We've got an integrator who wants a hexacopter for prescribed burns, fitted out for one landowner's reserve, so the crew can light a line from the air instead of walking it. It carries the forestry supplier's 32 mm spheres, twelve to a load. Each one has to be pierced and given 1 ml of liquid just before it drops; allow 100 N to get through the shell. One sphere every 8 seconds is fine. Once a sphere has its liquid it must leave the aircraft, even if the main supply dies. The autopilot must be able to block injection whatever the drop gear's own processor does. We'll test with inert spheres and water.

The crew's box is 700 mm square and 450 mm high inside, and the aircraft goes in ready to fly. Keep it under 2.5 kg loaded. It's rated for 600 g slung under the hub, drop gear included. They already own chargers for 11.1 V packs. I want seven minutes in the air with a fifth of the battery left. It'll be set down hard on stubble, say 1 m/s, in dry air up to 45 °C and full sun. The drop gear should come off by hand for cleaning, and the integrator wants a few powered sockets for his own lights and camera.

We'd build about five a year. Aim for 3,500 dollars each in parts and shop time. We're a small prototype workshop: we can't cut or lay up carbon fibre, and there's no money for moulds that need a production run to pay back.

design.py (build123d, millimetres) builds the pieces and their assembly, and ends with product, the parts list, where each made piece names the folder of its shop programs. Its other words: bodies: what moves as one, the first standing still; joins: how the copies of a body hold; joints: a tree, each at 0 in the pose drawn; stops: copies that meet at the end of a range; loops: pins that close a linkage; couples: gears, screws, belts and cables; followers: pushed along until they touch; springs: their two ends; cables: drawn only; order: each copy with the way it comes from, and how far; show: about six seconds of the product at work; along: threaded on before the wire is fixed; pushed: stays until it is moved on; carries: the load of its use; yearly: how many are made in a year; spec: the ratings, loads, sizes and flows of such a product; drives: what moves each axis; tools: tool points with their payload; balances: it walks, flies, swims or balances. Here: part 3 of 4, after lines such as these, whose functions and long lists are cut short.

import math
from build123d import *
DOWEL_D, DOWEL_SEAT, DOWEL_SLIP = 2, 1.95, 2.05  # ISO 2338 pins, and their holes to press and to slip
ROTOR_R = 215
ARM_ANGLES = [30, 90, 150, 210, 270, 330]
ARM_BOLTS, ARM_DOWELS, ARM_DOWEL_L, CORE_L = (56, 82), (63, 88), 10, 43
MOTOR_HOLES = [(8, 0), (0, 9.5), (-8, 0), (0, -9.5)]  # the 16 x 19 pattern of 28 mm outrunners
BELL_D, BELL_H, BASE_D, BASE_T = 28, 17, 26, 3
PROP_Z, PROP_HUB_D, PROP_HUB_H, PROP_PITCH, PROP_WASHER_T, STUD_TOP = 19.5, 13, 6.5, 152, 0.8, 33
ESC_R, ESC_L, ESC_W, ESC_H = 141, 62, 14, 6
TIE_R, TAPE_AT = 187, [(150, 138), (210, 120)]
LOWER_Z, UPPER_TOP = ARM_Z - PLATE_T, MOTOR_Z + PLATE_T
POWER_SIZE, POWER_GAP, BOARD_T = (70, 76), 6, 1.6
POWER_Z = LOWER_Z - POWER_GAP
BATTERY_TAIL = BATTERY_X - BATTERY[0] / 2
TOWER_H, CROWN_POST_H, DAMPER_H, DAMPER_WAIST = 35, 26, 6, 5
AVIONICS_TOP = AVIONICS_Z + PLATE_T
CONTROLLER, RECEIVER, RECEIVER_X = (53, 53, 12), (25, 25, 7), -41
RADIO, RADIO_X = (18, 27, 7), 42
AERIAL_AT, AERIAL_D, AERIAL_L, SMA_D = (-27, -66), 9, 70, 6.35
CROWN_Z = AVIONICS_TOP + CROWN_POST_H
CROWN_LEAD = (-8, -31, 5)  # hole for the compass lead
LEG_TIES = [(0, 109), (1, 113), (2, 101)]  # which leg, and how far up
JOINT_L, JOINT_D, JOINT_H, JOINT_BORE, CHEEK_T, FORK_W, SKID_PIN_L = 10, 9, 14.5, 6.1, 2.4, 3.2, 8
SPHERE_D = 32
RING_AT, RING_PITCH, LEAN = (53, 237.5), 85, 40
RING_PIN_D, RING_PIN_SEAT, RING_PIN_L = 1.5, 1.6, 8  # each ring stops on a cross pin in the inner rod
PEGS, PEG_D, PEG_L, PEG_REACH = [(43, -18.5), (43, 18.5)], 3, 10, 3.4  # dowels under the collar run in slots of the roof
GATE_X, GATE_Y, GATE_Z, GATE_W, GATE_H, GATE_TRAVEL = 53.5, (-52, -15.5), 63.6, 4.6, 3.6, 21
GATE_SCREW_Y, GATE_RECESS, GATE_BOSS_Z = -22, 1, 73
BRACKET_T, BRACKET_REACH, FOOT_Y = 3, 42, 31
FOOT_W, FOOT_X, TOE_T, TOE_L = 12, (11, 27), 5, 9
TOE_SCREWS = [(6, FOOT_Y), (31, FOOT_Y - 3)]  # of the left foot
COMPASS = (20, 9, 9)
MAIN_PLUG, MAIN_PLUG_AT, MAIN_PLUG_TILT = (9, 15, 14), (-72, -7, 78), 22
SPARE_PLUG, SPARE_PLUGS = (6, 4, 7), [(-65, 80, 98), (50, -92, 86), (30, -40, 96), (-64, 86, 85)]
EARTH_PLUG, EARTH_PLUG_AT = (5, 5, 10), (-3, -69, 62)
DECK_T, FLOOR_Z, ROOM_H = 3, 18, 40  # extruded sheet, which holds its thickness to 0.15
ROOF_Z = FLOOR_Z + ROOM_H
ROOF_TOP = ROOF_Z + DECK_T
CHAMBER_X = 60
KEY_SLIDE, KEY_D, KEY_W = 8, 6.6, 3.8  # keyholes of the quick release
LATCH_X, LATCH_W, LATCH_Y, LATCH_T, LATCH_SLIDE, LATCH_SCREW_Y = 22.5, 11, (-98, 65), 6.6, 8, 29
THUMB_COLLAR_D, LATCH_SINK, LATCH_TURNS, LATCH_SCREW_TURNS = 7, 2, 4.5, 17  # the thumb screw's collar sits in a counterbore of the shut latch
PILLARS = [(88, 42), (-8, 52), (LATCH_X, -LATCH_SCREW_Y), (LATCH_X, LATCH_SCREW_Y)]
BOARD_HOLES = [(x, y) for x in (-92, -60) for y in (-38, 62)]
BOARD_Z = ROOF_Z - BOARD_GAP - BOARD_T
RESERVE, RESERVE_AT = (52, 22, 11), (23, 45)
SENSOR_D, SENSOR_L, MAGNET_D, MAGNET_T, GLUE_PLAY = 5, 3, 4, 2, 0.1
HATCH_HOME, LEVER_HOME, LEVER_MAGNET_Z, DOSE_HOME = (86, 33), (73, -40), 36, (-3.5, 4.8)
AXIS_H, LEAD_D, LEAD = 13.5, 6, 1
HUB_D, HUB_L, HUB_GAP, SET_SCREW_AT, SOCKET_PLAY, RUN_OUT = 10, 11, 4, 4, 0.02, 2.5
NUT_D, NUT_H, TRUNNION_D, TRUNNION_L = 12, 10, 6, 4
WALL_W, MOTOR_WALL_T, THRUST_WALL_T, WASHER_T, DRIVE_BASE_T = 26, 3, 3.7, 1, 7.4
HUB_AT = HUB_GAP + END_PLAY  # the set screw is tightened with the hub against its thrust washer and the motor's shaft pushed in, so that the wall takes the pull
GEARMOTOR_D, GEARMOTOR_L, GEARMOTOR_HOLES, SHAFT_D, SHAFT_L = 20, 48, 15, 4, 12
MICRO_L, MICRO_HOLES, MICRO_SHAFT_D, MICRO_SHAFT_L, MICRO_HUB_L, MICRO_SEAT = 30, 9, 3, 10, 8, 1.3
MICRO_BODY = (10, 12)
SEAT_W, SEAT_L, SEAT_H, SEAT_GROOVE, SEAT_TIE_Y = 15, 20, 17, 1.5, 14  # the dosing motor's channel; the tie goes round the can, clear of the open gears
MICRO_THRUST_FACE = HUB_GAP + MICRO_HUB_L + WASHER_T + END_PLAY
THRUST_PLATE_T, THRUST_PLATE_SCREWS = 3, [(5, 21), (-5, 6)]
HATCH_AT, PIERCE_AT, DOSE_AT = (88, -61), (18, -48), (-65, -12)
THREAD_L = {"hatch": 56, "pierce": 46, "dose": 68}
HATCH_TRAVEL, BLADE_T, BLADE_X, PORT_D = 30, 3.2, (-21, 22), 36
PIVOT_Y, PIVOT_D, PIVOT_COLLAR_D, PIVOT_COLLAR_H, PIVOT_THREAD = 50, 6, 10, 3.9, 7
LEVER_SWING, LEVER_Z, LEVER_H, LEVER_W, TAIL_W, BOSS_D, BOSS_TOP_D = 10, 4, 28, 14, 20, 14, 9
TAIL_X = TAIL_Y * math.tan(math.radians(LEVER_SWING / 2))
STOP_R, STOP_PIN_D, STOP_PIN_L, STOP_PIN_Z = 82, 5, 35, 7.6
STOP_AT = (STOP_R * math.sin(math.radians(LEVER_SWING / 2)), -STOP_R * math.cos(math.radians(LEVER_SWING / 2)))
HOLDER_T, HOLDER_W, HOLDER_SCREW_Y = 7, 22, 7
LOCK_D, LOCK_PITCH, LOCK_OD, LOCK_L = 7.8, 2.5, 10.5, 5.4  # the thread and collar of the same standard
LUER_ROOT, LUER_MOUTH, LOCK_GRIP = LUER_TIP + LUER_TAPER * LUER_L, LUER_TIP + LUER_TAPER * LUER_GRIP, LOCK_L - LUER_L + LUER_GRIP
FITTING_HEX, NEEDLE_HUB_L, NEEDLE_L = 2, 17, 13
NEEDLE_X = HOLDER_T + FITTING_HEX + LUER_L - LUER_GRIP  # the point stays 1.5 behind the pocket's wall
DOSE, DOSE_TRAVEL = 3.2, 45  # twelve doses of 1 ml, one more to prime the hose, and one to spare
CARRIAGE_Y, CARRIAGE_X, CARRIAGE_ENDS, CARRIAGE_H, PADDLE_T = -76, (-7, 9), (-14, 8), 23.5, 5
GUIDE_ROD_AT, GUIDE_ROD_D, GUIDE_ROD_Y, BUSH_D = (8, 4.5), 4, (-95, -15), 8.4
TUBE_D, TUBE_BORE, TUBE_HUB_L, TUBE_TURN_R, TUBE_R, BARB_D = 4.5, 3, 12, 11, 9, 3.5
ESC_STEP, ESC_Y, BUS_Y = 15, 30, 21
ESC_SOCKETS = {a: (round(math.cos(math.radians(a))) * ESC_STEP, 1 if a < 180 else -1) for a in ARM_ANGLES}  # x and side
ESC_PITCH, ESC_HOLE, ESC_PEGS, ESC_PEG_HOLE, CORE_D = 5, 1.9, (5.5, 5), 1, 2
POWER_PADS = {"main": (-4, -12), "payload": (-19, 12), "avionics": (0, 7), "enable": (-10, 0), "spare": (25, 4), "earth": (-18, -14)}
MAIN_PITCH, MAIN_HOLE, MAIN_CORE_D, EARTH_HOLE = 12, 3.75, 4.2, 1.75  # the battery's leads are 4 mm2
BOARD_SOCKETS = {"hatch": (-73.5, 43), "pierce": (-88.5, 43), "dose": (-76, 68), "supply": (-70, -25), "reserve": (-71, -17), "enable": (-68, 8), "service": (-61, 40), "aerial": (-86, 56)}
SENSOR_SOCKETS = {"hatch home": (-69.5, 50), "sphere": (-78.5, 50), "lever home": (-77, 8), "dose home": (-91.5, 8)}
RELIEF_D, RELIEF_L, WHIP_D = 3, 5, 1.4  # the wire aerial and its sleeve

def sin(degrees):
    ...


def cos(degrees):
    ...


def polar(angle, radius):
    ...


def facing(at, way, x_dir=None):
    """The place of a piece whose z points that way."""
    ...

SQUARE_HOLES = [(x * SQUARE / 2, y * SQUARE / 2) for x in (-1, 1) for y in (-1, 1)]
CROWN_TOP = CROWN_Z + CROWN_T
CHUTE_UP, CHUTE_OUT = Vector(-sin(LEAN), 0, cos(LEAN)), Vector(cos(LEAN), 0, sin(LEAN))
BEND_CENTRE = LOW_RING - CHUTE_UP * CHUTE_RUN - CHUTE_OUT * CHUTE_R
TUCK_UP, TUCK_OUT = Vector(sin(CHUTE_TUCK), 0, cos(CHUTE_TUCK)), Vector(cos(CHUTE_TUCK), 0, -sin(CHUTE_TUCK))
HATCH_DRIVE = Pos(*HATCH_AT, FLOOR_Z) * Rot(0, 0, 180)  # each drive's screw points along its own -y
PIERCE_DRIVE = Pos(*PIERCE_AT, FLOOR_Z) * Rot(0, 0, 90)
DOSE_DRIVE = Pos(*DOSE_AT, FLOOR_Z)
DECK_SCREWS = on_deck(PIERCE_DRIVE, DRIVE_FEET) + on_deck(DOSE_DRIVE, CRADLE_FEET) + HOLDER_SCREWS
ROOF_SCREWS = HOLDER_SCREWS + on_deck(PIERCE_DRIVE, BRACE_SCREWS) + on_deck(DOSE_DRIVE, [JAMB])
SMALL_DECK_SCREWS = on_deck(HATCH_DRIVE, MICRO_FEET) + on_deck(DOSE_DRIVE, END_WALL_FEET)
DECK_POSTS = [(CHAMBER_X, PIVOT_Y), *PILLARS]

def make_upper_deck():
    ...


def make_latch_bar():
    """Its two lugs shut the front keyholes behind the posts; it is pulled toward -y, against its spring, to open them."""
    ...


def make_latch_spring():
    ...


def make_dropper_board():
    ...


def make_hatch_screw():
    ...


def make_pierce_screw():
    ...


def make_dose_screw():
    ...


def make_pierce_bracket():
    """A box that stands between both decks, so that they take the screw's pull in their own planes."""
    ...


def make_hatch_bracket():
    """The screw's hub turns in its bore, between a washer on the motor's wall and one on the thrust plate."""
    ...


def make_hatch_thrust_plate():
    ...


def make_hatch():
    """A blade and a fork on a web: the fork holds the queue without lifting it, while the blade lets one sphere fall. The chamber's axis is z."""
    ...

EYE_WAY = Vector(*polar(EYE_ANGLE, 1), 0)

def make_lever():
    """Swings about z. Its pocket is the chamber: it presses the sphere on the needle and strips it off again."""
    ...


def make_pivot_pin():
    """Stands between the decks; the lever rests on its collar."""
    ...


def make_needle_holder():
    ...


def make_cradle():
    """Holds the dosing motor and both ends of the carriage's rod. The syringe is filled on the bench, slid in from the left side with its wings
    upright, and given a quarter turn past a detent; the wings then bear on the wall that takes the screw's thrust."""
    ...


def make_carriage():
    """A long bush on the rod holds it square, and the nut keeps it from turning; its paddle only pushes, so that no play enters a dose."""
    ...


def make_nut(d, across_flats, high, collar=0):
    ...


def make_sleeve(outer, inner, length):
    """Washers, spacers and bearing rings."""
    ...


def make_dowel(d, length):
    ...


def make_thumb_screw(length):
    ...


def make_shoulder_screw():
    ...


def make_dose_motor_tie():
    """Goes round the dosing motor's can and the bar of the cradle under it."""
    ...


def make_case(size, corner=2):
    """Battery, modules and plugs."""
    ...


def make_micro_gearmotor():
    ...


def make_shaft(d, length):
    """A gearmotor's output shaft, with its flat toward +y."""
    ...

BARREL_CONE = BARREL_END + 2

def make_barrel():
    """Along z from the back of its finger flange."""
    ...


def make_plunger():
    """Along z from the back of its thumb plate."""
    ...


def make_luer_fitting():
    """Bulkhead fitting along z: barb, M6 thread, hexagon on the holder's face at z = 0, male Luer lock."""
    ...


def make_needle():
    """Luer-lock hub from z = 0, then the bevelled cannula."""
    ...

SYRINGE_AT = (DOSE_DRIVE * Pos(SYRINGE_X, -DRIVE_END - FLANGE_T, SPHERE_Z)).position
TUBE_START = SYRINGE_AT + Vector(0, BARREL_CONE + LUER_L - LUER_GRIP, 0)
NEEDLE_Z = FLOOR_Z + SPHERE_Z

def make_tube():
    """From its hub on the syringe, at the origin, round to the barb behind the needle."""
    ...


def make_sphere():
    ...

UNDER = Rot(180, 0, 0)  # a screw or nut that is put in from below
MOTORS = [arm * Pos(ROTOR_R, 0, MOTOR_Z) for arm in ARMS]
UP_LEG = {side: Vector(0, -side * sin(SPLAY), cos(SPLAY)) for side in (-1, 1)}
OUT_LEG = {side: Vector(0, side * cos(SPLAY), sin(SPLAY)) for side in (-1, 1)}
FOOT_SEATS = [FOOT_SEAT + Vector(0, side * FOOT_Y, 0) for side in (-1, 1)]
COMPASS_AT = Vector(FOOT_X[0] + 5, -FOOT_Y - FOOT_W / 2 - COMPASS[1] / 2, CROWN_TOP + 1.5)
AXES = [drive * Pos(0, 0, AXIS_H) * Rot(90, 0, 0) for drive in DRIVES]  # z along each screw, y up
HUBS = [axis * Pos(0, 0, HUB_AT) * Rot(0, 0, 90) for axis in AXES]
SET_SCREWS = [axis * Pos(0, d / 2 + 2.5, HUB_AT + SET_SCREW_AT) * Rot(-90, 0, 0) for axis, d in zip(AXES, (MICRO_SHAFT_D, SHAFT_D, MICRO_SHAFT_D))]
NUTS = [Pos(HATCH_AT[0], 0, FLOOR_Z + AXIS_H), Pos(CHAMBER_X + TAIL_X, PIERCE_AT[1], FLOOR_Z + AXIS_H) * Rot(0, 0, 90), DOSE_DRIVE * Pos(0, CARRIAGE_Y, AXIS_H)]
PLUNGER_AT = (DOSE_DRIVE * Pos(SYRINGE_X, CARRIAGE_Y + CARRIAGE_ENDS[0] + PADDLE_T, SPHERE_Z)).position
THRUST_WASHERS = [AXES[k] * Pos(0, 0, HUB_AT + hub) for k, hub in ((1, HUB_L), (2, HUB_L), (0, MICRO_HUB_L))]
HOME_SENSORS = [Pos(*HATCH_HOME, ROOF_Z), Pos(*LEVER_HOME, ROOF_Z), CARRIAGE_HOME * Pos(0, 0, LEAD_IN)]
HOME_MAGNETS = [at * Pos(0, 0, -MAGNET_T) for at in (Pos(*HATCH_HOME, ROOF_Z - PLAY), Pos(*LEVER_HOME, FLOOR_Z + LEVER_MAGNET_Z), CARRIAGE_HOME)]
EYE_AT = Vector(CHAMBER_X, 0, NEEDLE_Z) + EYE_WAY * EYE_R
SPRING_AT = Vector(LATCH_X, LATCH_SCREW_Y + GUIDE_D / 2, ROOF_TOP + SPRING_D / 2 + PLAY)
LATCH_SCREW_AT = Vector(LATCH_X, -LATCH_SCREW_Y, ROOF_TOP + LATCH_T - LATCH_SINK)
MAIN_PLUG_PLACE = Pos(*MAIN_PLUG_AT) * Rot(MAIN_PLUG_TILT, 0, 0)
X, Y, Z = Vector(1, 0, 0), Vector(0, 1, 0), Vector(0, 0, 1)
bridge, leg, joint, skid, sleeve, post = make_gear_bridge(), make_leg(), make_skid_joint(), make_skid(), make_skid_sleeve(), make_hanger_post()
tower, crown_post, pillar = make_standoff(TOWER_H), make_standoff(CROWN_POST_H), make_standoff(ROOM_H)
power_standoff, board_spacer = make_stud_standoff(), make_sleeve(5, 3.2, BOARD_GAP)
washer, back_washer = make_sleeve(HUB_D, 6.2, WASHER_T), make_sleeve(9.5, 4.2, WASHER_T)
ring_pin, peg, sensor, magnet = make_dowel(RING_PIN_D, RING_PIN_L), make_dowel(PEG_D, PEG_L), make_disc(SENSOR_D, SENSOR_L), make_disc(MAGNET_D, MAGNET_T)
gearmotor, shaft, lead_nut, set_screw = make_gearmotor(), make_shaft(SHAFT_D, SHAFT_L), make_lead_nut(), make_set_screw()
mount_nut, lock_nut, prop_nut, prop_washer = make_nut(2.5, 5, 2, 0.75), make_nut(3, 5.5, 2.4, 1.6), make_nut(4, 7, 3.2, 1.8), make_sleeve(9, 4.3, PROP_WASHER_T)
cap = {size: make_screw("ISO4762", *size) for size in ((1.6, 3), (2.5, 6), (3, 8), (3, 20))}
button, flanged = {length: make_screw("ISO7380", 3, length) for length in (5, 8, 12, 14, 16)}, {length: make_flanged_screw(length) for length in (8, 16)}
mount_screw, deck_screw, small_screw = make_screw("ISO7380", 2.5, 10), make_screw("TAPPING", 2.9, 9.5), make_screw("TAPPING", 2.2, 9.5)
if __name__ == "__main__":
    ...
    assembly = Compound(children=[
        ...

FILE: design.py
        Pos(0, 0, ROOF_Z) * make_upper_deck(),  # Upper deck-1
        *[Pos(*p, FLOOR_Z) * pillar for p in PILLARS],  # Pillar
        *[Pos(*p, FLOOR_Z - DECK_T) * UNDER * flanged[8] for p in DECK_POSTS],  # Floor screw
        *[Pos(*p, ROOF_TOP) * flanged[8] for p in DECK_POSTS[:-2]],  # Roof screw
        *[Pos(*p, FLOOR_Z - DECK_T) * UNDER * deck_screw for p in DECK_SCREWS],  # Deck screw
        *[Pos(*p, ROOF_TOP) * deck_screw for p in ROOF_SCREWS],  # Holder screw
        *[Pos(*p, FLOOR_Z - DECK_T) * UNDER * small_screw for p in SMALL_DECK_SCREWS],  # Small deck screw
        Pos(LATCH_X, 0, ROOF_TOP) * make_latch_bar(),  # Latch bar-1
        facing(SPRING_AT, Y) * make_latch_spring(),  # Latch spring-1
        Pos(LATCH_SCREW_AT) * make_thumb_screw(16),  # Latch thumb screw-1
        Pos(LATCH_X, LATCH_SCREW_Y, ROOF_Z) * make_shoulder_screw(),  # Latch guide screw-1
        Pos(0, 0, BOARD_Z) * make_dropper_board(),  # Dropper board-1
        *[Pos(*p, BOARD_Z + BOARD_T) * board_spacer for p in BOARD_HOLES],  # Dropper board spacer
        *[Pos(*p, ROOF_TOP) * flanged[16] for p in BOARD_HOLES],  # Dropper board screw
        *[Pos(*p, BOARD_Z) * UNDER * lock_nut for p in BOARD_HOLES],  # Dropper board nut
        Pos(*BOARD_SOCKETS["aerial"], BOARD_Z - RELIEF_L) * make_sleeve(RELIEF_D, WHIP_D, RELIEF_L),  # Strain relief sleeve-1
        Pos(*RESERVE_AT, FLOOR_Z) * make_case(RESERVE, 3),  # Reserve store-1
        *[at * sensor for at in HOME_SENSORS],  # Home sensor
        *[at * magnet for at in HOME_MAGNETS],  # Home magnet
        facing(EYE_AT, EYE_WAY) * sensor,  # Sphere sensor-1
        HATCH_DRIVE * make_hatch_bracket(),  # Hatch bracket-1
        HATCH_DRIVE * make_hatch_thrust_plate(),  # Hatch thrust plate-1
        *[HATCH_DRIVE * facing((x, -MICRO_THRUST_FACE - THRUST_PLATE_T, z), -Y) * small_screw for x, z in THRUST_PLATE_SCREWS],  # Thrust plate screw
        PIERCE_DRIVE * make_pierce_bracket(),  # Pierce bracket-1
        DOSE_DRIVE * make_cradle(),  # Syringe cradle-1
        AXES[0] * make_micro_gearmotor(),  # Hatch gearmotor-1
        AXES[0] * make_shaft(MICRO_SHAFT_D, MICRO_SHAFT_L),  # Hatch motor shaft-1
        *[AXES[0] * Pos(0, y * MICRO_HOLES / 2, MICRO_SEAT) * cap[1.6, 3] for y in (-1, 1)],  # Hatch motor screw
        AXES[1] * gearmotor,  # Gearmotor-1
        AXES[1] * shaft,  # Gearmotor shaft-1
        *[AXES[1] * Pos(x * GEARMOTOR_HOLES / 2, 0, MOTOR_WALL_T) * cap[2.5, 6] for x in (-1, 1)],  # Gearmotor screw
        AXES[2] * make_micro_gearmotor(),  # Dose gearmotor-1
        AXES[2] * make_shaft(MICRO_SHAFT_D, MICRO_SHAFT_L),  # Dose motor shaft-1
        DOSE_DRIVE * Pos(0, SEAT_TIE_Y, 0) * Rot(0, 0, 90) * make_dose_motor_tie(),  # Dose motor tie-1
        *[at * washer for at in THRUST_WASHERS],  # Thrust washer
        AXES[1] * Pos(0, 0, HUB_AT - WASHER_T) * back_washer,  # Back washer-1
        AXES[2] * Pos(0, 0, HUB_AT - WASHER_T) * make_sleeve(9, 3.2, WASHER_T),  # Dose back washer-1
        AXES[0] * Pos(0, 0, HUB_AT - WASHER_T) * make_sleeve(9, 3.2, WASHER_T),  # Hatch back washer-1
        HUBS[0] * make_hatch_screw(),  # Hatch lead screw-1
        HUBS[1] * make_pierce_screw(),  # Pierce lead screw-1
        HUBS[2] * make_dose_screw(),  # Dose lead screw-1
        *[at * set_screw for at in SET_SCREWS],  # Set screw
        *[at * lead_nut for at in NUTS],  # Lead nut
        Pos(CHAMBER_X, 0, FLOOR_Z) * make_hatch(),  # Hatch-1
        Pos(CHAMBER_X, PIVOT_Y, FLOOR_Z) * make_pivot_pin(),  # Pivot pin-1
        Pos(CHAMBER_X, PIVOT_Y, FLOOR_Z) * make_lever(),  # Pierce lever-1
        Pos(CHAMBER_X, PIVOT_Y, FLOOR_Z) * Pos(*STOP_AT, STOP_PIN_Z) * make_dowel(STOP_PIN_D, STOP_PIN_L),  # Stop pin-1
        Pos(0, 0, FLOOR_Z) * make_needle_holder(),  # Needle holder-1
        facing((HOLDER_T, 0, NEEDLE_Z), X, Y) * make_luer_fitting(),  # Luer fitting-1
        facing((0, 0, NEEDLE_Z), -X, Y) * make_nut(6, 10, 3.2),  # Fitting nut-1
        facing((NEEDLE_X, 0, NEEDLE_Z), X, Y) * make_needle(),  # Needle-1
        DOSE_DRIVE * Pos(0, CARRIAGE_Y, 0) * make_carriage(),  # Plunger carriage-1
        DOSE_DRIVE * facing((GUIDE_ROD_AT[0], GUIDE_ROD_Y[0], GUIDE_ROD_AT[1]), Y) * make_dowel(GUIDE_ROD_D, GUIDE_ROD_Y[1] - GUIDE_ROD_Y[0]),  # Carriage rod-1
        facing(SYRINGE_AT, Y, X) * make_barrel(),  # Syringe barrel-1
        facing(PLUNGER_AT, Y, X) * make_plunger(),  # Syringe plunger-1
        Pos(TUBE_START) * make_tube(),  # Feed tube-1
        facing((HOLDER_T - 13, 0, NEEDLE_Z), -X, Y) * make_sleeve(TUBE_D + 1.8, TUBE_D, 2.5),  # Hose tie-1
        Pos(CHAMBER_X, 0, NEEDLE_Z) * make_sphere(),  # Sphere-1
    ])

# ---------------------------------------------------------------- product

CARBON, RED, ANODISED = "#17181a plastic", "#d81e14 plastic", "black anodised"
MOTOR = "brushless outrunner motor 2208, 900 rpm/V, 11.1 V 100 W, 160 W for 30 s"
GEARMOTOR = "gearmotor 20 mm, 25:1, 12 V 1.6 A stall, with magnetic encoder"
MICRO_GEARMOTOR = "gearmotor N20, 15:1, 12 V 0.75 A stall, with magnetic encoder"
DOSE_GEARMOTOR = "gearmotor N20, 100:1, 12 V 0.75 A stall, with magnetic encoder"
SYRINGE = "syringe 20 ml, polypropylene, Luer lock"
FLANGED = "flanged button screw M3 x {}, with nylon locking patch"

def made(name, material, finish, **more):
    return {name: {"folder": name.lower().replace(" ", "_"), "material": material, "finish": finish, **more}}


def bought(name, what, finish=None, material=None, grams=None, **more):
    known = {"finish": finish, "material": material, "grams": grams}
    return {name: {"bought": what, **{k: v for k, v in known.items() if v}, **more}}


def thread(male, d, pitch, start, end):
    return {"male": male, "d": d, "pitch": pitch, "from": list(start), "to": list(end)}


def tapped_ends(length):
    return [thread(False, 3, 0.5, (0, 0, 0), (0, 0, 9)), thread(False, 3, 0.5, (0, 0, length), (0, 0, length - 9))]


def screw_thread(length):
    return [thread(True, 3, 0.5, (0, 0, 0), (0, 0, -length))]


def lock_collar(z):
    return thread(False, LOCK_D, LOCK_PITCH, (0, 0, z), (0, 0, z + LOCK_L))


def lead_thread(which, hub_l):
    return [thread(True, LEAD_D, LEAD, (0, 0, hub_l + RUN_OUT), (0, 0, hub_l + THREAD_L[which]))]


pieces = {
    **made("Lower plate", "phenolic laminate", CARBON),
    **made("Upper plate", "phenolic laminate", CARBON),
    **made("Arm", "aluminium 6061-T6", ANODISED),
    **made("Arm core", "PA12", "black plastic"),
    **made("Motor mount", "aluminium 6061-T6", ANODISED),
    **made("Avionics deck", "phenolic laminate", CARBON),
    **made("Power board", "FR4", "black"),
    **made("Canopy", "ASA", "white plastic"),
    **made("Gear bridge", "PA12", "black plastic"),
    **made("Leg", "aluminium 7075-T6", ANODISED),
    **made("Skid joint", "aluminium 6061-T6", "aluminium"),
    **made("Skid", "aluminium 6061-T6", ANODISED),
    **made("Skid sleeve", "rubber EPDM", "black rubber"),
    **made("Marker cap", "PA12", "black plastic"),
    **made("Hanger post", "aluminium 6061-T6", "aluminium"),
    **made("Inner rod", "PETG", "#e6dfcf plastic"),
    **made("Outer rod", "PETG", "#e6dfcf plastic"),
    **made("Chute ring", "PETG", RED),
    **made("Chute stay", "PETG", RED),
    **made("Chute collar", "PETG", RED),
    **made("Chute gate", "PETG", RED),
    **made("Chute bracket", "acrylic", "clear"),
    **made("Left foot", "PETG", RED),
    **made("Right foot", "PETG", RED),
    **made("Lower deck", "acrylic", RED),
    **made("Upper deck", "acrylic", "clear"),
    **made("Latch bar", "PETG", RED),
    **made("Latch spring", "stainless steel 304", "stainless steel"),
    **made("Dropper board", "FR4", "green"),
    **made("Hatch bracket", "PETG", RED),
    **made("Hatch thrust plate", "PETG", RED),
    **made("Pierce bracket", "PETG", RED),
    **made("Syringe cradle", "PETG", RED),
    **made("Hatch lead screw", "stainless steel 303", "stainless steel", threads=lead_thread("hatch", MICRO_HUB_L)),
    **made("Pierce lead screw", "stainless steel 303", "stainless steel", threads=lead_thread("pierce", HUB_L)),
    **made("Dose lead screw", "stainless steel 303", "stainless steel", threads=lead_thread("dose", HUB_L)),
    **made("Lead nut", "brass C360", "brass", threads=[thread(False, LEAD_D, LEAD, (0, -NUT_D / 2, 0), (0, NUT_D / 2, 0))]),
    **made("Hatch", "PETG", RED),
    **made("Pivot pin", "stainless steel 303", "stainless steel"),
    **made("Pierce lever", "PETG", RED),
    **made("Needle holder", "PETG", RED),
    **made("Plunger carriage", "PETG", RED),
    **bought("Motor stator", MOTOR, "blackened steel", "steel", 13, threads=[thread(False, 3, 0.5, (*p, 0), (*p, BASE_T)) for p in MOTOR_HOLES]),
    **bought("Motor winding", MOTOR, "copper", "copper", 7),
    **bought("Motor rotor", MOTOR, "#1c1715 paint", "steel", 17, threads=[thread(True, 4, 0.7, (0, 0, PROP_Z + 3), (0, 0, STUD_TOP))]),
    **bought("Bearing outer ring", "BEARING 683"),
    **bought("Bearing inner ring", "BEARING 683"),
    **bought("Shaft clip", "DIN6799 2.3"),
    **bought("Propeller CCW", "multirotor propeller 8 x 6 inch, to 13000 rpm, anticlockwise", "#c9ccd0 plastic", "PA6-GF30", 6),
    **bought("Propeller CW", "multirotor propeller 8 x 6 inch, to 13000 rpm, clockwise", "#c9ccd0 plastic", "PA6-GF30", 6),
    **bought("Speed controller", "brushless speed controller 11.1 V 15 A, I2C bus, with XT30 and GH plugs, in shrink sleeve", "#8f8268 plastic", "FR4", 9),
    **bought("Cable tie", "cable tie 2.5 x 100", "black plastic", "PA6", 0.2, flexible=True),
    **bought("Leg tie", "cable tie 2.5 x 100, natural", "#c8c8c4 plastic", "PA6", 0.2, flexible=True),
    **bought("Tail cap", "vinyl end cap for 6 mm tube", "black rubber", "PVC", 0.2),
    **bought("Orientation tape", "PVC tape 15 mm", "#1f8a3c plastic", "PVC", 0.3, flexible=True),
    # The pack's protection board is the main rail's only fuse
    **bought("Battery", "lithium polymer battery 3S 11.1 V 5000 mAh 20C, with balance lead, 100 A protection and thermistor", "#4a1518 plastic", "lithium polymer", 350),
    **bought("Battery plug", "MPX high-current plug and socket, keyed, 60 A, 100 A for 10 s", "#14917e plastic", "PA6", 5),
    **bought("Service plug", "programming plug, 4 ways", "#7fc860 plastic", "PA6", 1),
    **bought("Spare plug", "accessory plug, 2 ways", "black plastic", "PA6", 0.4),
    **bought("Earth plug", "latching in-line plug and socket, 2 ways", "black plastic", "PA6", 0.8),
    **bought("Battery strap", "hook-and-loop strap 16 x 400", "black fabric", "fabric", 4),
    **bought("Flight controller", "flight controller 12 V 2 W: two processors, gyroscopes, accelerometers, barometer", "dark grey plastic", "ABS", 38,
             threads=[thread(False, 3, 0.5, (*p, 0), (*p, 6)) for p in SQUARE_HOLES]),
    **bought("Satellite receiver", "GPS receiver with patch antenna 5 V 0.3 W", "#c9b9a0 plastic", "ceramic", 14),
    **bought("Compass", "compass module 5 V 0.01 W", "white plastic", "ABS", 3),
    **bought("Telemetry radio", "telemetry radio 2.4 GHz 5 V 0.7 W, in shrink sleeve", "black plastic", "FR4", 6),
    **bought("Aerial", "stub antenna 2.4 GHz with SMA bulkhead", "black plastic", "TPE", 9, threads=[thread(True, SMA_D, 0.706, (0, 0, 0), (0, 0, 5.5))]),
    **bought("Aerial nut", "SMA nut 1/4-36", "brass", "brass", 0.5, threads=[thread(False, SMA_D, 0.706, (0, 0, 0), (0, 0, 2))]),
    **bought("Damper", "silicone gel vibration mount 8 x 6 with two M3 studs, for 10 g, 0.25 N/mm in shear", "black rubber", "silicone", 1.2,
             threads=[thread(True, 3, 0.5, (0, 0, 0), (0, 0, -6)), thread(True, 3, 0.5, (0, 0, DAMPER_H), (0, 0, DAMPER_H + 5))]),
    **bought("Marker ball", "reflective marker ball 14 mm", "#b4aea6 plastic", "ABS", 1.4),
    **bought("Tower", "hexagon standoff M3 x 35", ANODISED, "aluminium", 2.1, threads=tapped_ends(TOWER_H)),
    **bought("Crown post", "hexagon standoff M3 x 26", ANODISED, "aluminium", 1.5, threads=tapped_ends(CROWN_POST_H)),
    **bought("Pillar", "hexagon standoff M3 x 40", "aluminium", "aluminium", 2.5, threads=tapped_ends(ROOM_H)),
    **bought("Power board standoff", "hexagon standoff M3 x 6 with stud", ANODISED, "aluminium", 0.5,
             threads=[thread(False, 3, 0.5, (0, 0, 0), (0, 0, 4.5)), thread(True, 3, 0.5, (0, 0, POWER_GAP), (0, 0, POWER_GAP + 6))]),
    **bought("Dropper board spacer", "nylon spacer 3.2 x 5 x 7", "white plastic", "PA6", 0.1),
    **bought("Strain relief sleeve", "glue-lined shrink sleeve 3 x 5", "black rubber", "rubber EPDM", 0.05),
    **bought("Bracket thumb screw", "knurled thumb screw M3 x 8", "brass", "brass", 3, threads=screw_thread(8)),
    **bought("Gate thumb screw", "knurled thumb screw M3 x 8, with nylon locking patch", "stainless steel", "stainless steel", 2.8, threads=screw_thread(8)),
    **bought("Latch thumb screw", "knurled thumb screw M3 x 16, with nylon locking patch", "stainless steel", "stainless steel", 3.4, threads=screw_thread(16)),
    **bought("Dropper board screw", FLANGED.format(16), "stainless steel", "stainless steel", 1.2, threads=screw_thread(16)),
    **bought("Latch guide screw", "shoulder screw 4 x 10, M3, with nylon locking patch", "stainless steel", "stainless steel", 2.2, threads=screw_thread(7)),
    **bought("Hatch gearmotor", MICRO_GEARMOTOR, "#8d8878 paint", "steel", 11, threads=[thread(False, 1.6, 0.35, (0, y * MICRO_HOLES / 2, 0), (0, y * MICRO_HOLES / 2, -2.6)) for y in (-1, 1)]),
    **bought("Hatch motor shaft", MICRO_GEARMOTOR, "steel", "steel", 1),
    **bought("Dose gearmotor", DOSE_GEARMOTOR, "#8d8878 paint", "steel", 11),
    **bought("Dose motor shaft", DOSE_GEARMOTOR, "steel", "steel", 1),
    **bought("Dose motor tie", "cable tie 2.5 x 100", "black plastic", "PA6", 0.2, flexible=True),
    **bought("Gearmotor", GEARMOTOR, "blackened steel", "steel", 45, threads=[thread(False, 2.5, 0.45, (x * GEARMOTOR_HOLES / 2, 0, 0), (x * GEARMOTOR_HOLES / 2, 0, -4)) for x in (-1, 1)]),
    **bought("Gearmotor shaft", GEARMOTOR, "steel", "steel", 2),
    **bought("Thrust washer", "thrust washer 6 x 10 x 1, bronze", "bronze", "phosphor bronze", 0.4),
    **bought("Back washer", "thrust washer 4 x 9.5 x 1, bronze", "bronze", "phosphor bronze", 0.5),
    **bought("Hatch back washer", "thrust washer 3 x 9 x 1, bronze", "bronze", "phosphor bronze", 0.5),
    **bought("Dose back washer", "thrust washer 3 x 9 x 1, bronze", "bronze", "phosphor bronze", 0.5),
    **bought("Carriage rod", "ground shaft 4 h6 x 80, hardened stainless", "stainless steel", "stainless steel 420", 7.8),
    **bought("Home sensor", "Hall switch 3.3 V, potted 5 x 3, with lead and plug", "black plastic", "PA6", 0.3),
    **bought("Sphere sensor", "reflective infrared sensor 3.3 V, potted 5 x 3, with lead and plug", "black plastic", "PA6", 0.3),
    **bought("Reserve store", "supercapacitor back-up module 13.5 V 1 F, with charge limiter and balancing, in shrink sleeve", "black plastic", "PVC", 13),
    **bought("Luer fitting", "male Luer-lock bulkhead fitting M6 with 3 mm barb", "stainless steel", "stainless steel 316", 7, threads=[thread(True, 6, 1, (0, 0, 0), (0, 0, -12)), lock_collar(FITTING_HEX)]),
    **bought("Needle", "dispensing needle 16 G x 13, Luer-lock hub", "stainless steel", "stainless steel 304", 2, threads=[thread(True, LOCK_D, LOCK_PITCH, (0, 0, LOCK_GRIP), (0, 0, 0))]),
    **bought("Syringe barrel", SYRINGE, "clear", "PP", 6.5, threads=[lock_collar(BARREL_CONE)]),
    **bought("Syringe plunger", SYRINGE, "white plastic", "PP", 6),
    **bought("Feed tube", "polyurethane hose 3 x 4.5, 10 bar, with Luer-lock hub", "#e8dcc0 plastic", "TPU", 1.6, threads=[thread(True, LOCK_D, LOCK_PITCH, (0, LOCK_GRIP, 0), (0, 0, 0))]),
    **bought("Hose tie", "cable tie 2.5 x 100, on the hose", "black plastic", "PA6", 0.1, flexible=True),
    # The chute takes eleven more above the one in the chamber
    **bought("Sphere", "inert practice sphere 32 mm", "#f2e4d8 plastic", "PS", 4, prop=True),
}
STANDARD = {
    "ISO4762 M1.6x3": ["Hatch motor screw"], "ISO4762 M2.5x6": ["Gearmotor screw"], "ISO4762 M3x8": ["Motor screw"], "ISO4762 M3x20": ["Tower screw"],
    "ISO7380 M2.5x10": ["Mount screw"], "ISO7380 M3x8": ["Avionics screw", "Crown post screw"], "ISO7380 M3x5": ["Power board screw"],
    "ISO7380 M3x12": ["Foot screw"], "ISO7380 M3x14": ["Arm bolt", "Leg bolt"], "ISO7380 M3x16": ["Post screw"], "TAPPING 2.9x13": ["Stay screw"],
    "TAPPING 2.9x9.5": ["Deck screw", "Holder screw"], "TAPPING 2.2x9.5": ["Small deck screw", "Thrust plate screw"], "ISO4026 M3x3": ["Set screw"], "INSERT M3x4": ["Foot insert", "Gate insert"],
    "ISO10511 M3": ["Arm nut", "Standoff nut", "Damper nut", "Leg nut", "Dropper board nut"], "ISO10511 M4": ["Propeller nut"], "ISO4035 M6": ["Fitting nut"],
    "ISO10511 M2.5": ["Mount nut"], f"ISO2338 {DOWEL_D}x{ARM_DOWEL_L}": ["Arm dowel"], f"ISO2338 {DOWEL_D}x{SKID_PIN_L}": ["Skid pin"],
    "ISO7089 M4": ["Propeller washer"], f"ISO2338 {STOP_PIN_D}x{STOP_PIN_L}": ["Stop pin"], f"ISO2338 {RING_PIN_D}x{RING_PIN_L}": ["Ring pin"], f"ISO2338 {PEG_D}x{PEG_L}": ["Collar peg"],
    f"MAGNET {MAGNET_D}x{MAGNET_T}": ["Home magnet"],
}
BLACKENED = ("Motor screw", "Mount screw", "Mount nut", "Arm bolt", "Propeller washer", "Propeller nut", "Leg bolt")
for size, names in STANDARD.items():
    for name in names:
        pieces |= bought(name, size, "blackened steel" if name in BLACKENED else None)
for name in ("Floor screw", "Roof screw", "Bracket screw"):
    pieces |= bought(name, FLANGED.format(8), "stainless steel", "stainless steel", 0.8, threads=screw_thread(8))


def copies(name, count, first=1):
    return [f"{name}-{first + k}" for k in range(count)]


def put(names, way=None, travel=30, **more):
    step = {"put": [names] if isinstance(names, str) else names, **more}
    return step | {"from": list(way), "travel": travel} if way is not None else step


def group(name, *steps):
    return {"group": name, "steps": list(steps)}


# ---------------------------------------------------------------- order of assembly
# Threads in the aircraft's metal that have no lock nut take thread locker. None goes near acrylic, which it cracks: the dropper's and the chute's
# screws have flanged heads and a nylon patch, and are tightened to 0.15 N m (9 MPa under the head). The acrylic is annealed before it is fitted.


def arm_steps(k):
    """The k-th bare arm, which stands on its two dowels by itself."""
    out, n = Vector(*polar(ARM_ANGLES[k], 1), 0), k + 1
    return [group(f"arm {n}", put(f"Arm-{n}"), put(f"Arm core-{n}", -out, 50)), put(f"@arm {n}", Z)]


def motor_steps(k):
    """The k-th motor and its speed controller, once the arms are bolted."""
    out, n = Vector(*polar(ARM_ANGLES[k], 1), 0), k + 1
    bearings = [[f"Bearing outer ring-{2 * k + b}", f"Bearing inner ring-{2 * k + b}"] for b in (1, 2)]
    # While the shaft goes in, a tube anvil backs the upper inner ring through the empty lower seat.
    # The lower bearing follows, pushed on both rings at once, with the stator held by its base and the rotor backed on its propeller seat.
    motor = group(f"motor {n}", put([f"Motor stator-{n}", f"Motor winding-{n}"]), put(bearings[1], Z, 10), put(f"Motor rotor-{n}", Z), put(bearings[0], -Z, 10), put(f"Shaft clip-{n}", -out, 20))
    tapes = [put(f"Orientation tape-{t + 1}", in_place="wound") for t, (a, _) in enumerate(TAPE_AT) if a == ARM_ANGLES[k]]
    return [put(f"Motor mount-{n}", out), put(copies("Mount screw", 2, 2 * k + 1), -Z), put(copies("Mount nut", 2, 2 * k + 1), Z), motor, put(f"@motor {n}", Z),
            put(copies("Motor screw", 4, 4 * k + 1), -Z), put(f"Speed controller-{n}", -Z), put(f"Cable tie-{n}", in_place="tied"), *tapes]


def skid_steps(k, side):
    """Two legs into the bridges' sockets, then the skid with its pinned joints on to their feet."""
    first = 2 * k + 1
    tail = [put("Marker cap-1", -X), put("Marker ball-1", -X)] if side < 0 else [put("Tail cap-1", -X)]
    low, high = [[put(copies("Leg bolt", 2, n), OUT_LEG[side], 18), put(copies("Leg nut", 2, n), -OUT_LEG[side], 8)] for n in (first, first + 4)]
    skid = group(f"skid {k + 1}", put(f"Skid-{k + 1}"), put(f"Skid sleeve-{first + 1}", -X, 200), put(f"Skid joint-{first + 1}", -X, 200), put(f"Skid joint-{first}", -X, 80),
                 put(copies("Skid pin", 2, first), Y * side), put(f"Skid sleeve-{first}", -X, 80), *tail)
    return [put(copies("Leg", 2, first), -UP_LEG[side]), *high, skid, put(f"@skid {k + 1}", -UP_LEG[side]), *low]


def drive_steps(name, k, bracket, screw, out, back_washer, motor, fastening, *riders):
    """A gearmotor on its bracket; the screw points that way, and drops in with what rides on it."""
    return [group(f"{name} screw", put(screw), put(f"Thrust washer-{k}", out, 80), *riders), put(bracket), put(f"@{name} screw", Z, 50), put(back_washer, Z, 40),
            put(motor, -out, 70), fastening, put(f"Set screw-{k + 1}", Z)]


LEVER_WAY = Vector(-sin(LEVER_SWING / 2), cos(LEVER_SWING / 2), 0)
dropper = group(
    "dropper",
    put("Lower deck-1"),
    group("pierce drive", *drive_steps("pierce", 1, "Pierce bracket-1", "Pierce lead screw-1", X, "Back washer-1", ["Gearmotor-1", "Gearmotor shaft-1"], put(copies("Gearmotor screw", 2), X, 25)), put("Lead nut-2", X)),
    put("@pierce drive", Z), put(copies("Deck screw", 2), -Z),
    group("hatch drive", put("Hatch bracket-1"), put(["Hatch gearmotor-1", "Hatch motor shaft-1"], -Y), put(copies("Hatch motor screw", 2), Y), put("Hatch back washer-1", Y), put("Hatch lead screw-1", Y), put("Set screw-1", Z),
          put("Thrust washer-3", Y, 70), put("Hatch thrust plate-1", Y, 70), put(copies("Thrust plate screw", 2), Y),
          group("hatch", put("Hatch-1"), put("Lead nut-1", X), put("Home magnet-1", Z)), put("@hatch", Y, 60)),
    put("@hatch drive", Z, 60), put(copies("Small deck screw", 2), -Z),
    group("lever", put("Pivot pin-1"), put("Pierce lever-1", Z, 50), put("Home magnet-2", Z), put("Sphere sensor-1", EYE_WAY)), put("@lever", LEVER_WAY, 130), put("Floor screw-1", -Z), put("Stop pin-1", Z),
    group("carriage", put("Plunger carriage-1"), put("Lead nut-3", -X), put("Home magnet-3", -Y)),
    group("dose drive", *drive_steps("dose", 2, "Syringe cradle-1", "Dose lead screw-1", -Y, "Dose back washer-1", ["Dose gearmotor-1", "Dose motor shaft-1"], put("Dose motor tie-1", in_place="tied"), put("@carriage", -Y, 40)), put("Carriage rod-1", -Y, 90), put("Home sensor-3", -Y)),
    put("@dose drive", Z), put([*copies("Deck screw", 4, 3), *copies("Small deck screw", 2, 3)], -Z),
    put(copies("Pillar", 4), Z, 50), put(copies("Floor screw", 4, 2), -Z), put("Reserve store-1", Y, 40),
    group("needle", put("Needle holder-1"), put("Luer fitting-1", X), put("Fitting nut-1", -X), put("Needle-1", X)),
    put("@needle", path=[[-8, 0, 0], [0, 0, 60]]), put(copies("Deck screw", 2, 7), -Z), put("Sphere-1", Z, 60),
    group("roof", put("Upper deck-1"), put(copies("Dropper board screw", 4), Z), put(copies("Dropper board spacer", 4), -Z), put("Dropper board-1", -Z), put(copies("Dropper board nut", 4), -Z),
          put("Strain relief sleeve-1", -Z), put(copies("Home sensor", 2), Z)),
    put("@roof", Z), put([*copies("Roof screw", 3), *copies("Holder screw", 5)], Z),
    put(["Syringe barrel-1", "Syringe plunger-1"], Y, 180, turn={"at": list(SYRINGE_AT), "axis": list(Y), "angle": -90}), put("Feed tube-1", in_place="threaded"), put("Hose tie-1", in_place="tied"),
    put(copies("Hanger post", 4), path=[[-KEY_SLIDE, 0, 0], [0, 0, 30]]),
    group("latch", put("Latch bar-1"), put("Latch spring-1", -Z)), put("@latch", Z, 70), put(["Latch guide screw-1", "Latch thumb screw-1"], Z))
chute = group(
    "chute",
    put("Chute collar-1"), put(copies("Collar peg", 2), -Z), put("Gate insert-1", Z), put("Chute gate-1", -Y), put("Gate thumb screw-1", Z), put(["Inner rod-1", *copies("Outer rod", 2)], TUCK_UP),
    put("Chute stay-1", CHUTE_UP, 240, turn={"at": list(BEND_CENTRE), "axis": list(-Y), "angle": LEAN}),
    put("Ring pin-1", -Y), put("Chute ring-1", CHUTE_UP, 200), put("Chute bracket-1", CHUTE_UP, 240), put("Ring pin-2", -Y), put("Chute ring-2", CHUTE_UP, 120), put("Ring pin-3", -Y), put("Chute ring-3", CHUTE_UP))
order = [
    put("Lower plate-1"),
    put("Aerial-1", -Z), put("Aerial nut-1", Z),
    put(copies("Power board standoff", 4), -Z), put(copies("Standoff nut", 4), Z),
    put(copies("Arm dowel", 12), Z), *[step for k in range(6) for step in arm_steps(k)],
    put("Upper plate-1", Z, 60), put(copies("Arm bolt", 8), -Z), put(copies("Arm nut", 8), Z), put(copies("Gear bridge", 2), -Z), put(copies("Tower screw", 4), -Z), put(copies("Tower", 4), Z),
    *[step for k in range(6) for step in motor_steps(k)],
    *skid_steps(0, -1), *skid_steps(1, 1), put(copies("Leg tie", 3), in_place="tied"),
    put("Power board-1", -Z), put(copies("Power board screw", 4), -Z),
    # The dropper is latched to its posts on the bench; from then on it comes off by the keyholes
    dropper, put("@dropper", -Z, 120), put(copies("Post screw", 4), Z),
    group("avionics", put("Flight controller-1"), put(copies("Damper", 4), -Z), put("Avionics deck-1", -Z), put(copies("Damper nut", 4), -Z),
          put(copies("Crown post", 4), Z), put(copies("Crown post screw", 4), -Z), put(["Satellite receiver-1", "Telemetry radio-1"], Z)),
    put("@avionics", Z), put(copies("Avionics screw", 4), Z),
    put("Canopy-1", Z, 90),
    put(["Right foot-1", "Left foot-1"], Z), put(copies("Foot insert", 2), CHUTE_UP), put(copies("Foot screw", 4), Z), put("Compass-1", -Y),
    chute, put("@chute", path=[[0, 0, PEG_REACH], [15, 0, 11], [320, 0, 0]]), put(["Bracket screw-1", "Bracket thumb screw-1"], CHUTE_UP), put(copies("Stay screw", 2), X, 20),
    put("Battery-1", -X, 170), put("Battery strap-1", in_place="wound"),
    put("Battery plug-1", -X, 60), put("Service plug-1", -X), put(["Spare plug-1", "Spare plug-4"], -X, 60), put("Earth plug-1", -Y), put(copies("Spare plug", 2, 2), -Y - Z * 0.1, 12),
    put([*copies("Propeller CCW", 3), *copies("Propeller CW", 3)], Z), put(copies("Propeller washer", 6), Z), put(copies("Propeller nut", 6), Z),
]

# ---------------------------------------------------------------- wiring
# Rail     source                                     volts  amps     loads
# Main     battery, through the green plug (cut-off)  11.1   90 peak  six speed controllers (4.7 A in hover, 14 A peak) on XT30 plugs; three phases to each motor
# Avionics power board, fuse F2                       11.1   0.4      flight controller alone; its own 5 V feeds receiver, compass and radio
# Spare    power board, fuse F3                       11.1   1.5      four accessory outlets
# Bus      flight controller, over the power board    3.3    signal   I2C to the six speed controllers, on latching GH plugs
# Payload  power board, fuse F1; arming switch SW1    11.1   3 peak   dropper board: drivers U2 (pierce, 1 A), U3 (hatch, 0.59 A), U4 (dose, set for 66 N); one ribbon to each gearmotor
# Enable   dropper board, the orange loop             3.3    signal   the flight controller's contact closes it; while it is open the dose driver has no supply, whatever the processor does
# Reserve  reserve store, behind diode D2             10.7   1        29 J down to 7.5 V; if the supply fails, lever and hatch still let the sphere go, which takes 10 J
# Logic    dropper board, U5                          3.3    0.1      microcontroller U1, radio A1, three encoders, three home sensors and the sphere sensor
# The thin pair from the battery is its balance and thermistor lead; the black lead and the yellow pair bond the pierce motor's can to the minus rail.
# Supply, enable and bond each end in a latching plug, so that the dropper comes off by hand.

POWER_FACE, BOARD_TOP = POWER_Z - BOARD_T, BOARD_Z + BOARD_T


def lead(d, colour, *points, on_lever=0):
    """A cable through the points, which flows from each to the next; so many at its end swing with the lever."""
    spots = [Vector(p) for p in points]
    legs = [(b - a).normalized() for a, b in zip(spots, spots[1:])]
    ways = [(a + b).normalized() for a, b in zip(legs, legs[1:])]
    ways = [(legs[0] * 2 * legs[0].dot(ways[0]) - ways[0]), *ways, (legs[-1] * 2 * legs[-1].dot(ways[-1]) - ways[-1])]
    bodies = ["frame"] * (len(spots) - on_lever) + ["lever"] * on_lever
    return {"d": d, "finish": f"{colour} plastic", "through": [[body, list(p), list(w)] for body, p, w in zip(bodies, spots, ways)]}


def side_by_side(d, colours, pitch, *rows):
    """Cores that lie next to each other; a row is a point of their middle line and the way across them."""
    spots = [Vector(p) for p, _ in rows]
    runs = [(spots[min(k + 1, len(spots) - 1)] - spots[max(k - 1, 0)]).normalized() for k in range(len(spots))]
    sides = [(Vector(w) - run * run.dot(Vector(w))).normalized() if 0 < k < len(spots) - 1 else Vector(w) for k, ((_, w), run) in enumerate(zip(rows, runs))]
    return [lead(d, colour, *[p + w * pitch * (k - (len(colours) - 1) / 2) for p, w in zip(spots, sides)]) for k, colour in enumerate(colours)]


def ribbon(*rows):
    return side_by_side(1.2, ["#b9b6b2"] * 6, 1.25, *rows)


def arm_leads(angle):
    """Supply pair and bus to a speed controller, and its three phases to the motor."""
    out, side = Vector(*polar(angle, 1), 0), Vector(*polar(angle + 90, 1), 0)
    (x, edge), leads = ESC_SOCKETS[angle], []
    hand, end = -math.copysign(1, side.X) * edge, out * (ESC_R - ESC_L / 2)
    early, late = (Vector(8, 4), Vector(0, 10)) if angle == ARM_ANGLES[0] else (Vector(), Vector())  # the front left leads swing out round the keyed post
    for colour, along, apart in (("red", -edge * ESC_PITCH / 2, 2.3), ("black", edge * ESC_PITCH / 2, 0)):
        start, lane = Vector(x + along, edge * ESC_Y, POWER_FACE), side * hand * apart
        leads.append(lead(CORE_D, colour, start, start + Vector(0, edge * 5, -2.6), start + Vector(0, edge * 16, -3.6) + early, out * 80 + lane + Z * 112 + late, out * 100 + lane + Z * 122, end + lane + Z * 123.7))
    start, lane = Vector(x, edge * BUS_Y, POWER_FACE), side * hand * -2
    leads.append(lead(1.2, "black", start, start + Vector(0, edge * 4, -8), start + Vector(0, edge * 22, -8) + early, out * 80 + lane + Z * 110 + late, out * 100 + lane + Z * 122, end + lane + Z * 123.7))
    for k in (-1, 0, 1):
        lane, inlet = (CORE_D + 0.1) * k, polar(130 + 10 * k, BASE_D / 2)
        way = [(ESC_R + ESC_L / 2, lane, 123.6), (TIE_R, lane, 123.4), (194 - 0.7 * lane, 5 + 0.7 * lane, 122.6), (196 - lane, 13.5, 125), (200 - lane, 15.5 - 0.5 * lane, 131), (ROTOR_R + inlet[0], inlet[1], 132.6)]
        leads.append(lead(CORE_D, "black", *[out * r + side * t + Z * z for r, t, z in way]))
    return leads


def pad(name, dx=0, dy=0, z=POWER_FACE):
    return POWER_PADS[name][0] + dx, POWER_PADS[name][1] + dy, z


def socket(name, z=BOARD_TOP, dx=0, dy=0):
    return BOARD_SOCKETS[name][0] + dx, BOARD_SOCKETS[name][1] + dy, z


def sensor_lead(name, *points, **more):
    x, y = SENSOR_SOCKETS[name]
    return lead(1, "black", (x, y, BOARD_TOP), (x, y, BOARD_TOP + 7), *points, **more)


def plug_end(end):
    return (MAIN_PLUG_PLACE * Pos(0, end * MAIN_PLUG[1] / 2, 0)).position


PLUG_UP = Vector(0, -sin(MAIN_PLUG_TILT), cos(MAIN_PLUG_TILT))
MAIN_CORE_PITCH = MAIN_CORE_D + 0.4
CONTROLLER_Z = AVIONICS_TOP + DAMPER_H + CONTROLLER[2] - 4
cables = [
    *[cable for angle in ARM_ANGLES for cable in arm_leads(angle)],
    *side_by_side(MAIN_CORE_D, ["black", "red"], MAIN_CORE_PITCH, ((BATTERY_TAIL, 18.5, 147), Z), ((-89, 17.5, 143), Z - Y * 2), ((-95, 23, 128), -Y), ((-90, 34, 110), -Y), ((-79, 25, 92), Z - Y), ((-73, 9, 84.5), Z), (plug_end(1), PLUG_UP)),
    *side_by_side(MAIN_CORE_D, ["black", "red"], MAIN_CORE_PITCH, (plug_end(-1), PLUG_UP), ((-66, -27, 70), Z), ((-50, -29, 69), Z), ((-28, -18, 76), Z), ((-7, -13, 94), -X), (pad("main"), -X * MAIN_PITCH / MAIN_CORE_PITCH)),
    *side_by_side(1, ["black", "#7a1420"], 2, ((BATTERY_TAIL, -13, 141), Y), ((-85, -13, 137), Y), ((-86, -6, 122), Y), ((-67, 8, 111), Y), ((-64, 3, 98), X + Y), ((-71, -7, 92), X), (Vector(MAIN_PLUG_AT) + PLUG_UP * MAIN_PLUG[2] / 2 + Y * 3, X)),
    *side_by_side(1.4, ["black", "#7a1420"], 2, (pad("payload"), Y), ((-27, 12, 109), Y), ((-37, 10, 96), X), ((-34, 6, 76), -Y), ((-52, -12, 65), -Y), ((-67, -22, 63), -Y), (socket("supply"), -Y)),
    lead(1.8, "#f08020", pad("enable"), (-10, 1, 105), (-20, 0, 94), (-14, 1, 83), (-8, 10, 74), (-22, 18, 67), (-52, 12, 68), (-66, 8, 63), socket("enable")),
    lead(2.6, "black", pad("earth"), (-17, -22, 106), (-14, -42, 102), (-12, -60, 89), Vector(EARTH_PLUG_AT) + Z * EARTH_PLUG[2]),
    *side_by_side(1, ["#e0b020"] * 2, 1.6, (EARTH_PLUG_AT, X), ((3, -67, 58.5), Z), ((13, -66, 55), Y), ((5, -66, 50), Z), ((1, -60, 44), X), ((0, -54, 39), X)),
    *side_by_side(1.2, ["black", "red"], 1.4, (socket("reserve"), X), ((-69, -14, 62), X), ((-56, 14, 63), X), ((-30, 40, 63), Y), ((-11, 36, 61), Y), ((-9, 40, 44), Y), ((-8, 44, 28), Y), ((RESERVE_AT[0] - RESERVE[0] / 2, RESERVE_AT[1], FLOOR_Z + 6), Y)),
    sensor_lead("hatch home", (-63, 45, 62.5), (-44, 43, 62.5), (-18, 54, 62.5), (8, 64, 62.5), (22, 69, 62.5), (40, 60, 62.5), (66, 55, 62.5), (82, 38, 65), (*HATCH_HOME, ROOF_TOP)),
    sensor_lead("lever home", (-70, 2, 62.5), (-54, -30, 62.5), (-36, -56, 63), (-14, -64, 57), (22, -64, 56), (58, -64, 57), (69, -57, 64), (72, -44, 65), (*LEVER_HOME, ROOF_TOP)),
    sensor_lead("sphere", (-66, 45, 63), (-30, 42.5, 64), (-4, 32, 61), (4, 24, 50), (16, 20, 46), EYE_AT + EYE_WAY * 10, EYE_AT + EYE_WAY * SENSOR_L, on_lever=2),
    sensor_lead("dose home", (-96, 2, 58), (-99, -20, 49), (-86, -60, 30), (-82, -102, 24), (-74, -113, 23), (HOME_SENSORS[2] * Pos(0, 0, SENSOR_L)).position),
    *side_by_side(1.2, ["red", "black", "grey"], 1.4, *[(p, X) for p in (pad("avionics", z=POWER_Z), (3, 12, 127), (11, 24, 128.5), (20, 36, 129.5), (23, 41, 140), (22, 41, 170), (21, 31, 187), (19, 19, 191.5), (18, 13, CONTROLLER_Z))]),
    lead(1.2, "black", (-18, 0, CONTROLLER_Z), (-22, 0, 191), (-30, 0, 188), (-32, 0, AVIONICS_TOP + RECEIVER[2])),
    lead(1.2, "black", (18, 0, CONTROLLER_Z), (22, 0, 191), (32, 0, 189), (RADIO_X - 5, 0, AVIONICS_TOP + RADIO[2])),
    *side_by_side(1, ["black", "#b01818"], 1.2, ((-18, -13, CONTROLLER_Z), X), ((-16, -17, 190), X), ((-10, -26, 190.5), X), ((*CROWN_LEAD[:2], CROWN_Z), X), ((-10, -36, 199.5), X + Z), ((-14, -45, 194.5), Z),
                  ((-10, -54, 191), Z), ((0, -59, 192.2), Z), ((10, -58, 190.6), Z), ((21, -52, 191.5), Z), ((30, -45, 198), Z), (COMPASS_AT + Vector(COMPASS[0] / 2, 0, 3), Z)),
    lead(1.1, "black", (RADIO_X - 2, -RADIO[1] / 2, AVIONICS_TOP + 4), (40, -26, 174), (38, -40, 171), (14, -60, 152), (-16, -66, 143), (-25, -66, 138), (*AERIAL_AT, LOWER_Z + 5.5)),
    *ribbon((socket("hatch"), X), ((-74, 39, 64), X), ((-79, 18, 67), X + Z), ((-84, -20, 67), Z), ((-86, -58, 65), Z), ((-74, -86, 57), Z), ((-38, -89, 51), Z), ((12, -70, 49), Z), ((54, -71, 45), Z), ((71, -84, 36), Z), ((83, -87, 31.5), Z)),
    *ribbon((socket("pierce"), X), ((-89, 39, 64), X), ((-97, 18, 68), X + Z), ((-114, -20, 66), Z), ((-113, -50, 68), Z), ((-116, -85, 65), Z), ((-114, -108, 51), Z), ((-101, -118, 36), Z), ((-72, -119, 29), Z),
            ((-50, -108, 24), Z), ((-34, -80, 24), Z), ((-26.7, -58, 31.5), Z)),
    *ribbon((socket("dose", BOARD_TOP + 2), X), ((-76, 78, 50), X), ((-75, 80, 40), X), ((-69, 66, 33), X), ((-66, 48, 38), X), ((-65, 20, 42), X), ((DOSE_AT[0], DOSE_AT[1] + MICRO_L - 4, FLOOR_Z + AXIS_H + MICRO_BODY[1] / 2), X)),
    lead(WHIP_D, "#2f6fc0", *[socket("aerial", BOARD_Z - k * RELIEF_L / 2) for k in range(3)], (-89, 62, 38), (-100, 73, 33.5), (-129, 88, 22), (-165, 90, 9.5)),
    *side_by_side(1.2, ["#e0b020", "#b01830", "#2a3f9a"], 1.4, (socket("service", BOARD_Z), Y), ((-70, 41, 45), Y), ((-78, 42, 34), Y), ((-85, 41, 24), Z), ((-100, 35, 21), -Y), ((-120, 27, 18), -Z), ((-140, 21, 14), Y), ((-160, 20, 3), Y)),
    lead(1.2, "#5a1020", socket("service", BOARD_Z, dy=2.8), (-72, 50, 44.5), (-96, 52, 36), (-122, 36, 21), (-142, 24, 13), (-160, 22.6, 3)),
    *[lead(1.4, "#40101a", pad("spare", dy=2.5 * (1.5 - k)), *way, (x, y, z + SPARE_PLUG[2])) for k, ((x, y, z), way) in enumerate(zip(SPARE_PLUGS, (
        [(20, 12, 106), (-30, 36, 105), (-56, 44, 108), (-66, 66, 112), (-66, 78, 110)], [(28, 2, 107), (34, -30, 107), (38, -70, 107), (45, -88, 101)],
        [(26, -10, 107), (20, -24, 105), (-4, -28, 105), (-22, -41, 110), (-24, -41, 135), (-56, -44, 136), (-75, -54, 133), (-71, -62, 123), (-67, -69, 114), (-62, -78, 105), (-52, -81.5, 102), (-34, -78, 110), (6, -60, 107), (28, -42, 108)],
        [(18, 8, 104), (-30, 34, 103), (-56, 48, 104), (-66, 70, 96), (-65, 83, 96)])))],
    lead(0.8, "#9a9488", FOOT_SEATS[1] + CHUTE_UP * 8.5, (16, 36, 228), (30, 42, 233), (46, 43, 231), (50, 42, 219), (30, 43, 208), (9, 40, 206), (TOE_SCREWS[0][0], FOOT_Y + 2.5, CROWN_TOP + TOE_T + 0.5)),  # keeper of the thumb screw
]

# ---------------------------------------------------------------- motion

ROTOR_NAMES = [f"rotor {k + 1}" for k in range(6)]
PROPELLERS = [f"Propeller {'CW' if k % 2 else 'CCW'}-{k // 2 + 1}" for k in range(6)]
SCREW_RATIO = 360 / LEAD  # degrees of a lead screw for each millimetre of its nut


def joint(name, kind, at, axis, **more):
    return {"name": name, "type": kind, "on": "frame", "moves": name, "at": list(at), "axis": list(axis), **more}


def rotors_at(turns):
    return {name: 360 * turns for name in ROTOR_NAMES}


product = {
    "name": "Hexacopter for prescribed burns",
    "yearly": 5,
    "pieces": pieces,
    "bodies": {
        "frame": [],
        **{name: [f"Motor rotor-{k + 1}", *copies("Bearing inner ring", 2, 2 * k + 1), f"Shaft clip-{k + 1}", PROPELLERS[k], f"Propeller washer-{k + 1}", f"Propeller nut-{k + 1}"] for k, name in enumerate(ROTOR_NAMES)},
        "hatch": ["Hatch-1", "Lead nut-1", "Home magnet-1"],
        "hatch screw": ["Hatch motor shaft-1", "Hatch lead screw-1", "Set screw-1", "Thrust washer-3", "Hatch back washer-1"],
        "lever": ["Pierce lever-1", "Stop pin-1", "Home magnet-2", "Sphere sensor-1"],
        "pierce nut": ["Lead nut-2"],
        "pierce screw": ["Gearmotor shaft-1", "Pierce lead screw-1", "Set screw-2", "Thrust washer-1", "Back washer-1"],
        "plunger": ["Plunger carriage-1", "Lead nut-3", "Home magnet-3"],
        "piston": ["Syringe plunger-1"],
        "dose screw": ["Dose motor shaft-1", "Dose lead screw-1", "Set screw-3", "Thrust washer-2", "Dose back washer-1"],
        "sphere": ["Sphere-1"],
        "latch": ["Latch bar-1"],
        "latch screw": ["Latch thumb screw-1"],
        "gate": ["Chute gate-1"],
    },
    "joins": [
        *[[f"Bearing outer ring-{b + 1}", f"Motor stator-{b // 2 + 1}", "press"] for b in range(12)],
        *[[f"Bearing inner ring-{b + 1}", f"Motor rotor-{b // 2 + 1}", "press"] for b in range(12)],  # a push fit on the shaft, kept by the clip
        *[[f"Speed controller-{n}", f"Arm-{n}", "glue"] for n in range(1, 7)],  # double-sided tape, as under the three modules below
        *[[f"Cable tie-{n}", f"Arm-{n}", "tie"] for n in range(1, 7)],
        *[[f"Orientation tape-{t + 1}", f"Arm-{ARM_ANGLES.index(a) + 1}", "glue"] for t, (a, _) in enumerate(TAPE_AT)],
        ["Battery strap-1", "Battery-1", "tie"], ["Battery strap-1", "Upper plate-1", "tie"],  # closed by hook and loop
        ["Satellite receiver-1", "Avionics deck-1", "glue"], ["Telemetry radio-1", "Avionics deck-1", "glue"], ["Compass-1", "Right foot-1", "glue"],
        *[[f"Arm core-{n}", f"Arm-{n}", "glue"] for n in range(1, 7)],
        *[[dowel, "Lower plate-1", "press"] for dowel in copies("Arm dowel", 12)],
        *[[f"Leg tie-{t + 1}", f"Leg-{k + 1}", "tie"] for t, (k, _) in enumerate(LEG_TIES)],
        *[[f"Skid joint-{k + 1}", other, "glue"] for k in range(4) for other in (f"Skid-{k // 2 + 1}", f"Skid pin-{k + 1}")],
        *[[f"Skid sleeve-{k + 1}", f"Skid-{k // 2 + 1}", "glue"] for k in range(4)],
        ["Tail cap-1", "Skid-2", "glue"], ["Marker cap-1", "Skid-1", "glue"], ["Marker ball-1", "Marker cap-1", "glue"],
        *[[holder, rod, "glue"] for holder in ("Chute collar-1", "Chute stay-1", *copies("Chute ring", 3)) for rod in ("Inner rod-1", *copies("Outer rod", 2))],
        *[[pin, "Inner rod-1", "glue"] for pin in copies("Ring pin", 3)], *[[peg, "Chute collar-1", "glue"] for peg in copies("Collar peg", 2)],
        *[[f"Home sensor-{k + 1}", seat, "glue"] for k, seat in enumerate(("Upper deck-1", "Upper deck-1", "Syringe cradle-1"))],
        *[[f"Home magnet-{k + 1}", seat, "glue"] for k, seat in enumerate(("Hatch-1", "Pierce lever-1", "Plunger carriage-1"))],
        ["Sphere sensor-1", "Pierce lever-1", "glue"], ["Reserve store-1", "Lower deck-1", "glue"], ["Carriage rod-1", "Syringe cradle-1", "glue"],
        ["Chute bracket-1", "Chute ring-1", "glue"], ["Strain relief sleeve-1", "Dropper board-1", "glue"],
        ["Foot insert-1", "Right foot-1", "press"], ["Foot insert-2", "Left foot-1", "press"], ["Gate insert-1", "Chute collar-1", "press"],  # knurled, and melted in
        ["Feed tube-1", "Luer fitting-1", "press"], ["Syringe barrel-1", "Syringe cradle-1", "snap"],
        ["Dose motor tie-1", "Dose gearmotor-1", "tie"], ["Dose motor tie-1", "Syringe cradle-1", "tie"],
        ["Hose tie-1", "Feed tube-1", "tie"], ["Stop pin-1", "Pierce lever-1", "glue"],
    ],

    "joints": [
        *[joint(name, "hinge", MOTORS[k].position, Z * (-1) ** k) for k, name in enumerate(ROTOR_NAMES)],
        joint("hatch", "slide", NUTS[0].position, -Y, range=[0, HATCH_TRAVEL]),
        joint("hatch screw", "hinge", AXES[0].position, Y),
        joint("lever", "hinge", (CHAMBER_X, PIVOT_Y, NEEDLE_Z), -Z, range=[0, LEVER_SWING]),
        joint("pierce nut", "slide", NUTS[1].position, -X, range=[0, 2 * TAIL_X]),
        joint("pierce screw", "hinge", AXES[1].position, X),
        joint("plunger", "slide", NUTS[2].position, Y, range=[0, DOSE_TRAVEL]),
        joint("dose screw", "hinge", AXES[2].position, -Y),
        joint("piston", "slide", PLUNGER_AT, Y, range=[0, DOSE_TRAVEL]),
        joint("sphere", "slide", (CHAMBER_X, 0, NEEDLE_Z), -Z, on="lever", range=[0, NEEDLE_Z - SPHERE_D / 2], after={"hatch": HATCH_TRAVEL}, comes_out=True, holds_by=["Sphere-1", "Hatch-1"]),
        joint("latch screw", "screw", LATCH_SCREW_AT, Z, pitch=0.5, range=[0, 360 * LATCH_SCREW_TURNS], comes_out=True),
        joint("latch", "slide", (LATCH_X, 0, ROOF_TOP), -Y, range=[0, LATCH_SLIDE], after={"latch screw": 360 * LATCH_TURNS}, holds_by=["Latch thumb screw-1", "Latch bar-1"]),
        joint("gate", "slide", (GATE_X, GATE_SCREW_Y, GATE_Z), Y, range=[0, GATE_TRAVEL], holds_by=["Gate thumb screw-1", "Chute gate-1"]),
    ],
    "loops": [{"between": ["lever", "pierce nut"], "type": "slot", "at": list(NUTS[1].position), "axis": list(Z), "along": list(LEVER_WAY)}],
    "couples": [
        {"follows": "hatch screw", "drive": "hatch", "ratio": SCREW_RATIO, "between": ["Hatch lead screw-1", "Lead nut-1"]},
        {"follows": "pierce screw", "drive": "pierce nut", "ratio": SCREW_RATIO, "between": ["Pierce lead screw-1", "Lead nut-2"]},
        {"follows": "dose screw", "drive": "plunger", "ratio": SCREW_RATIO, "between": ["Dose lead screw-1", "Lead nut-3"]},
    ],
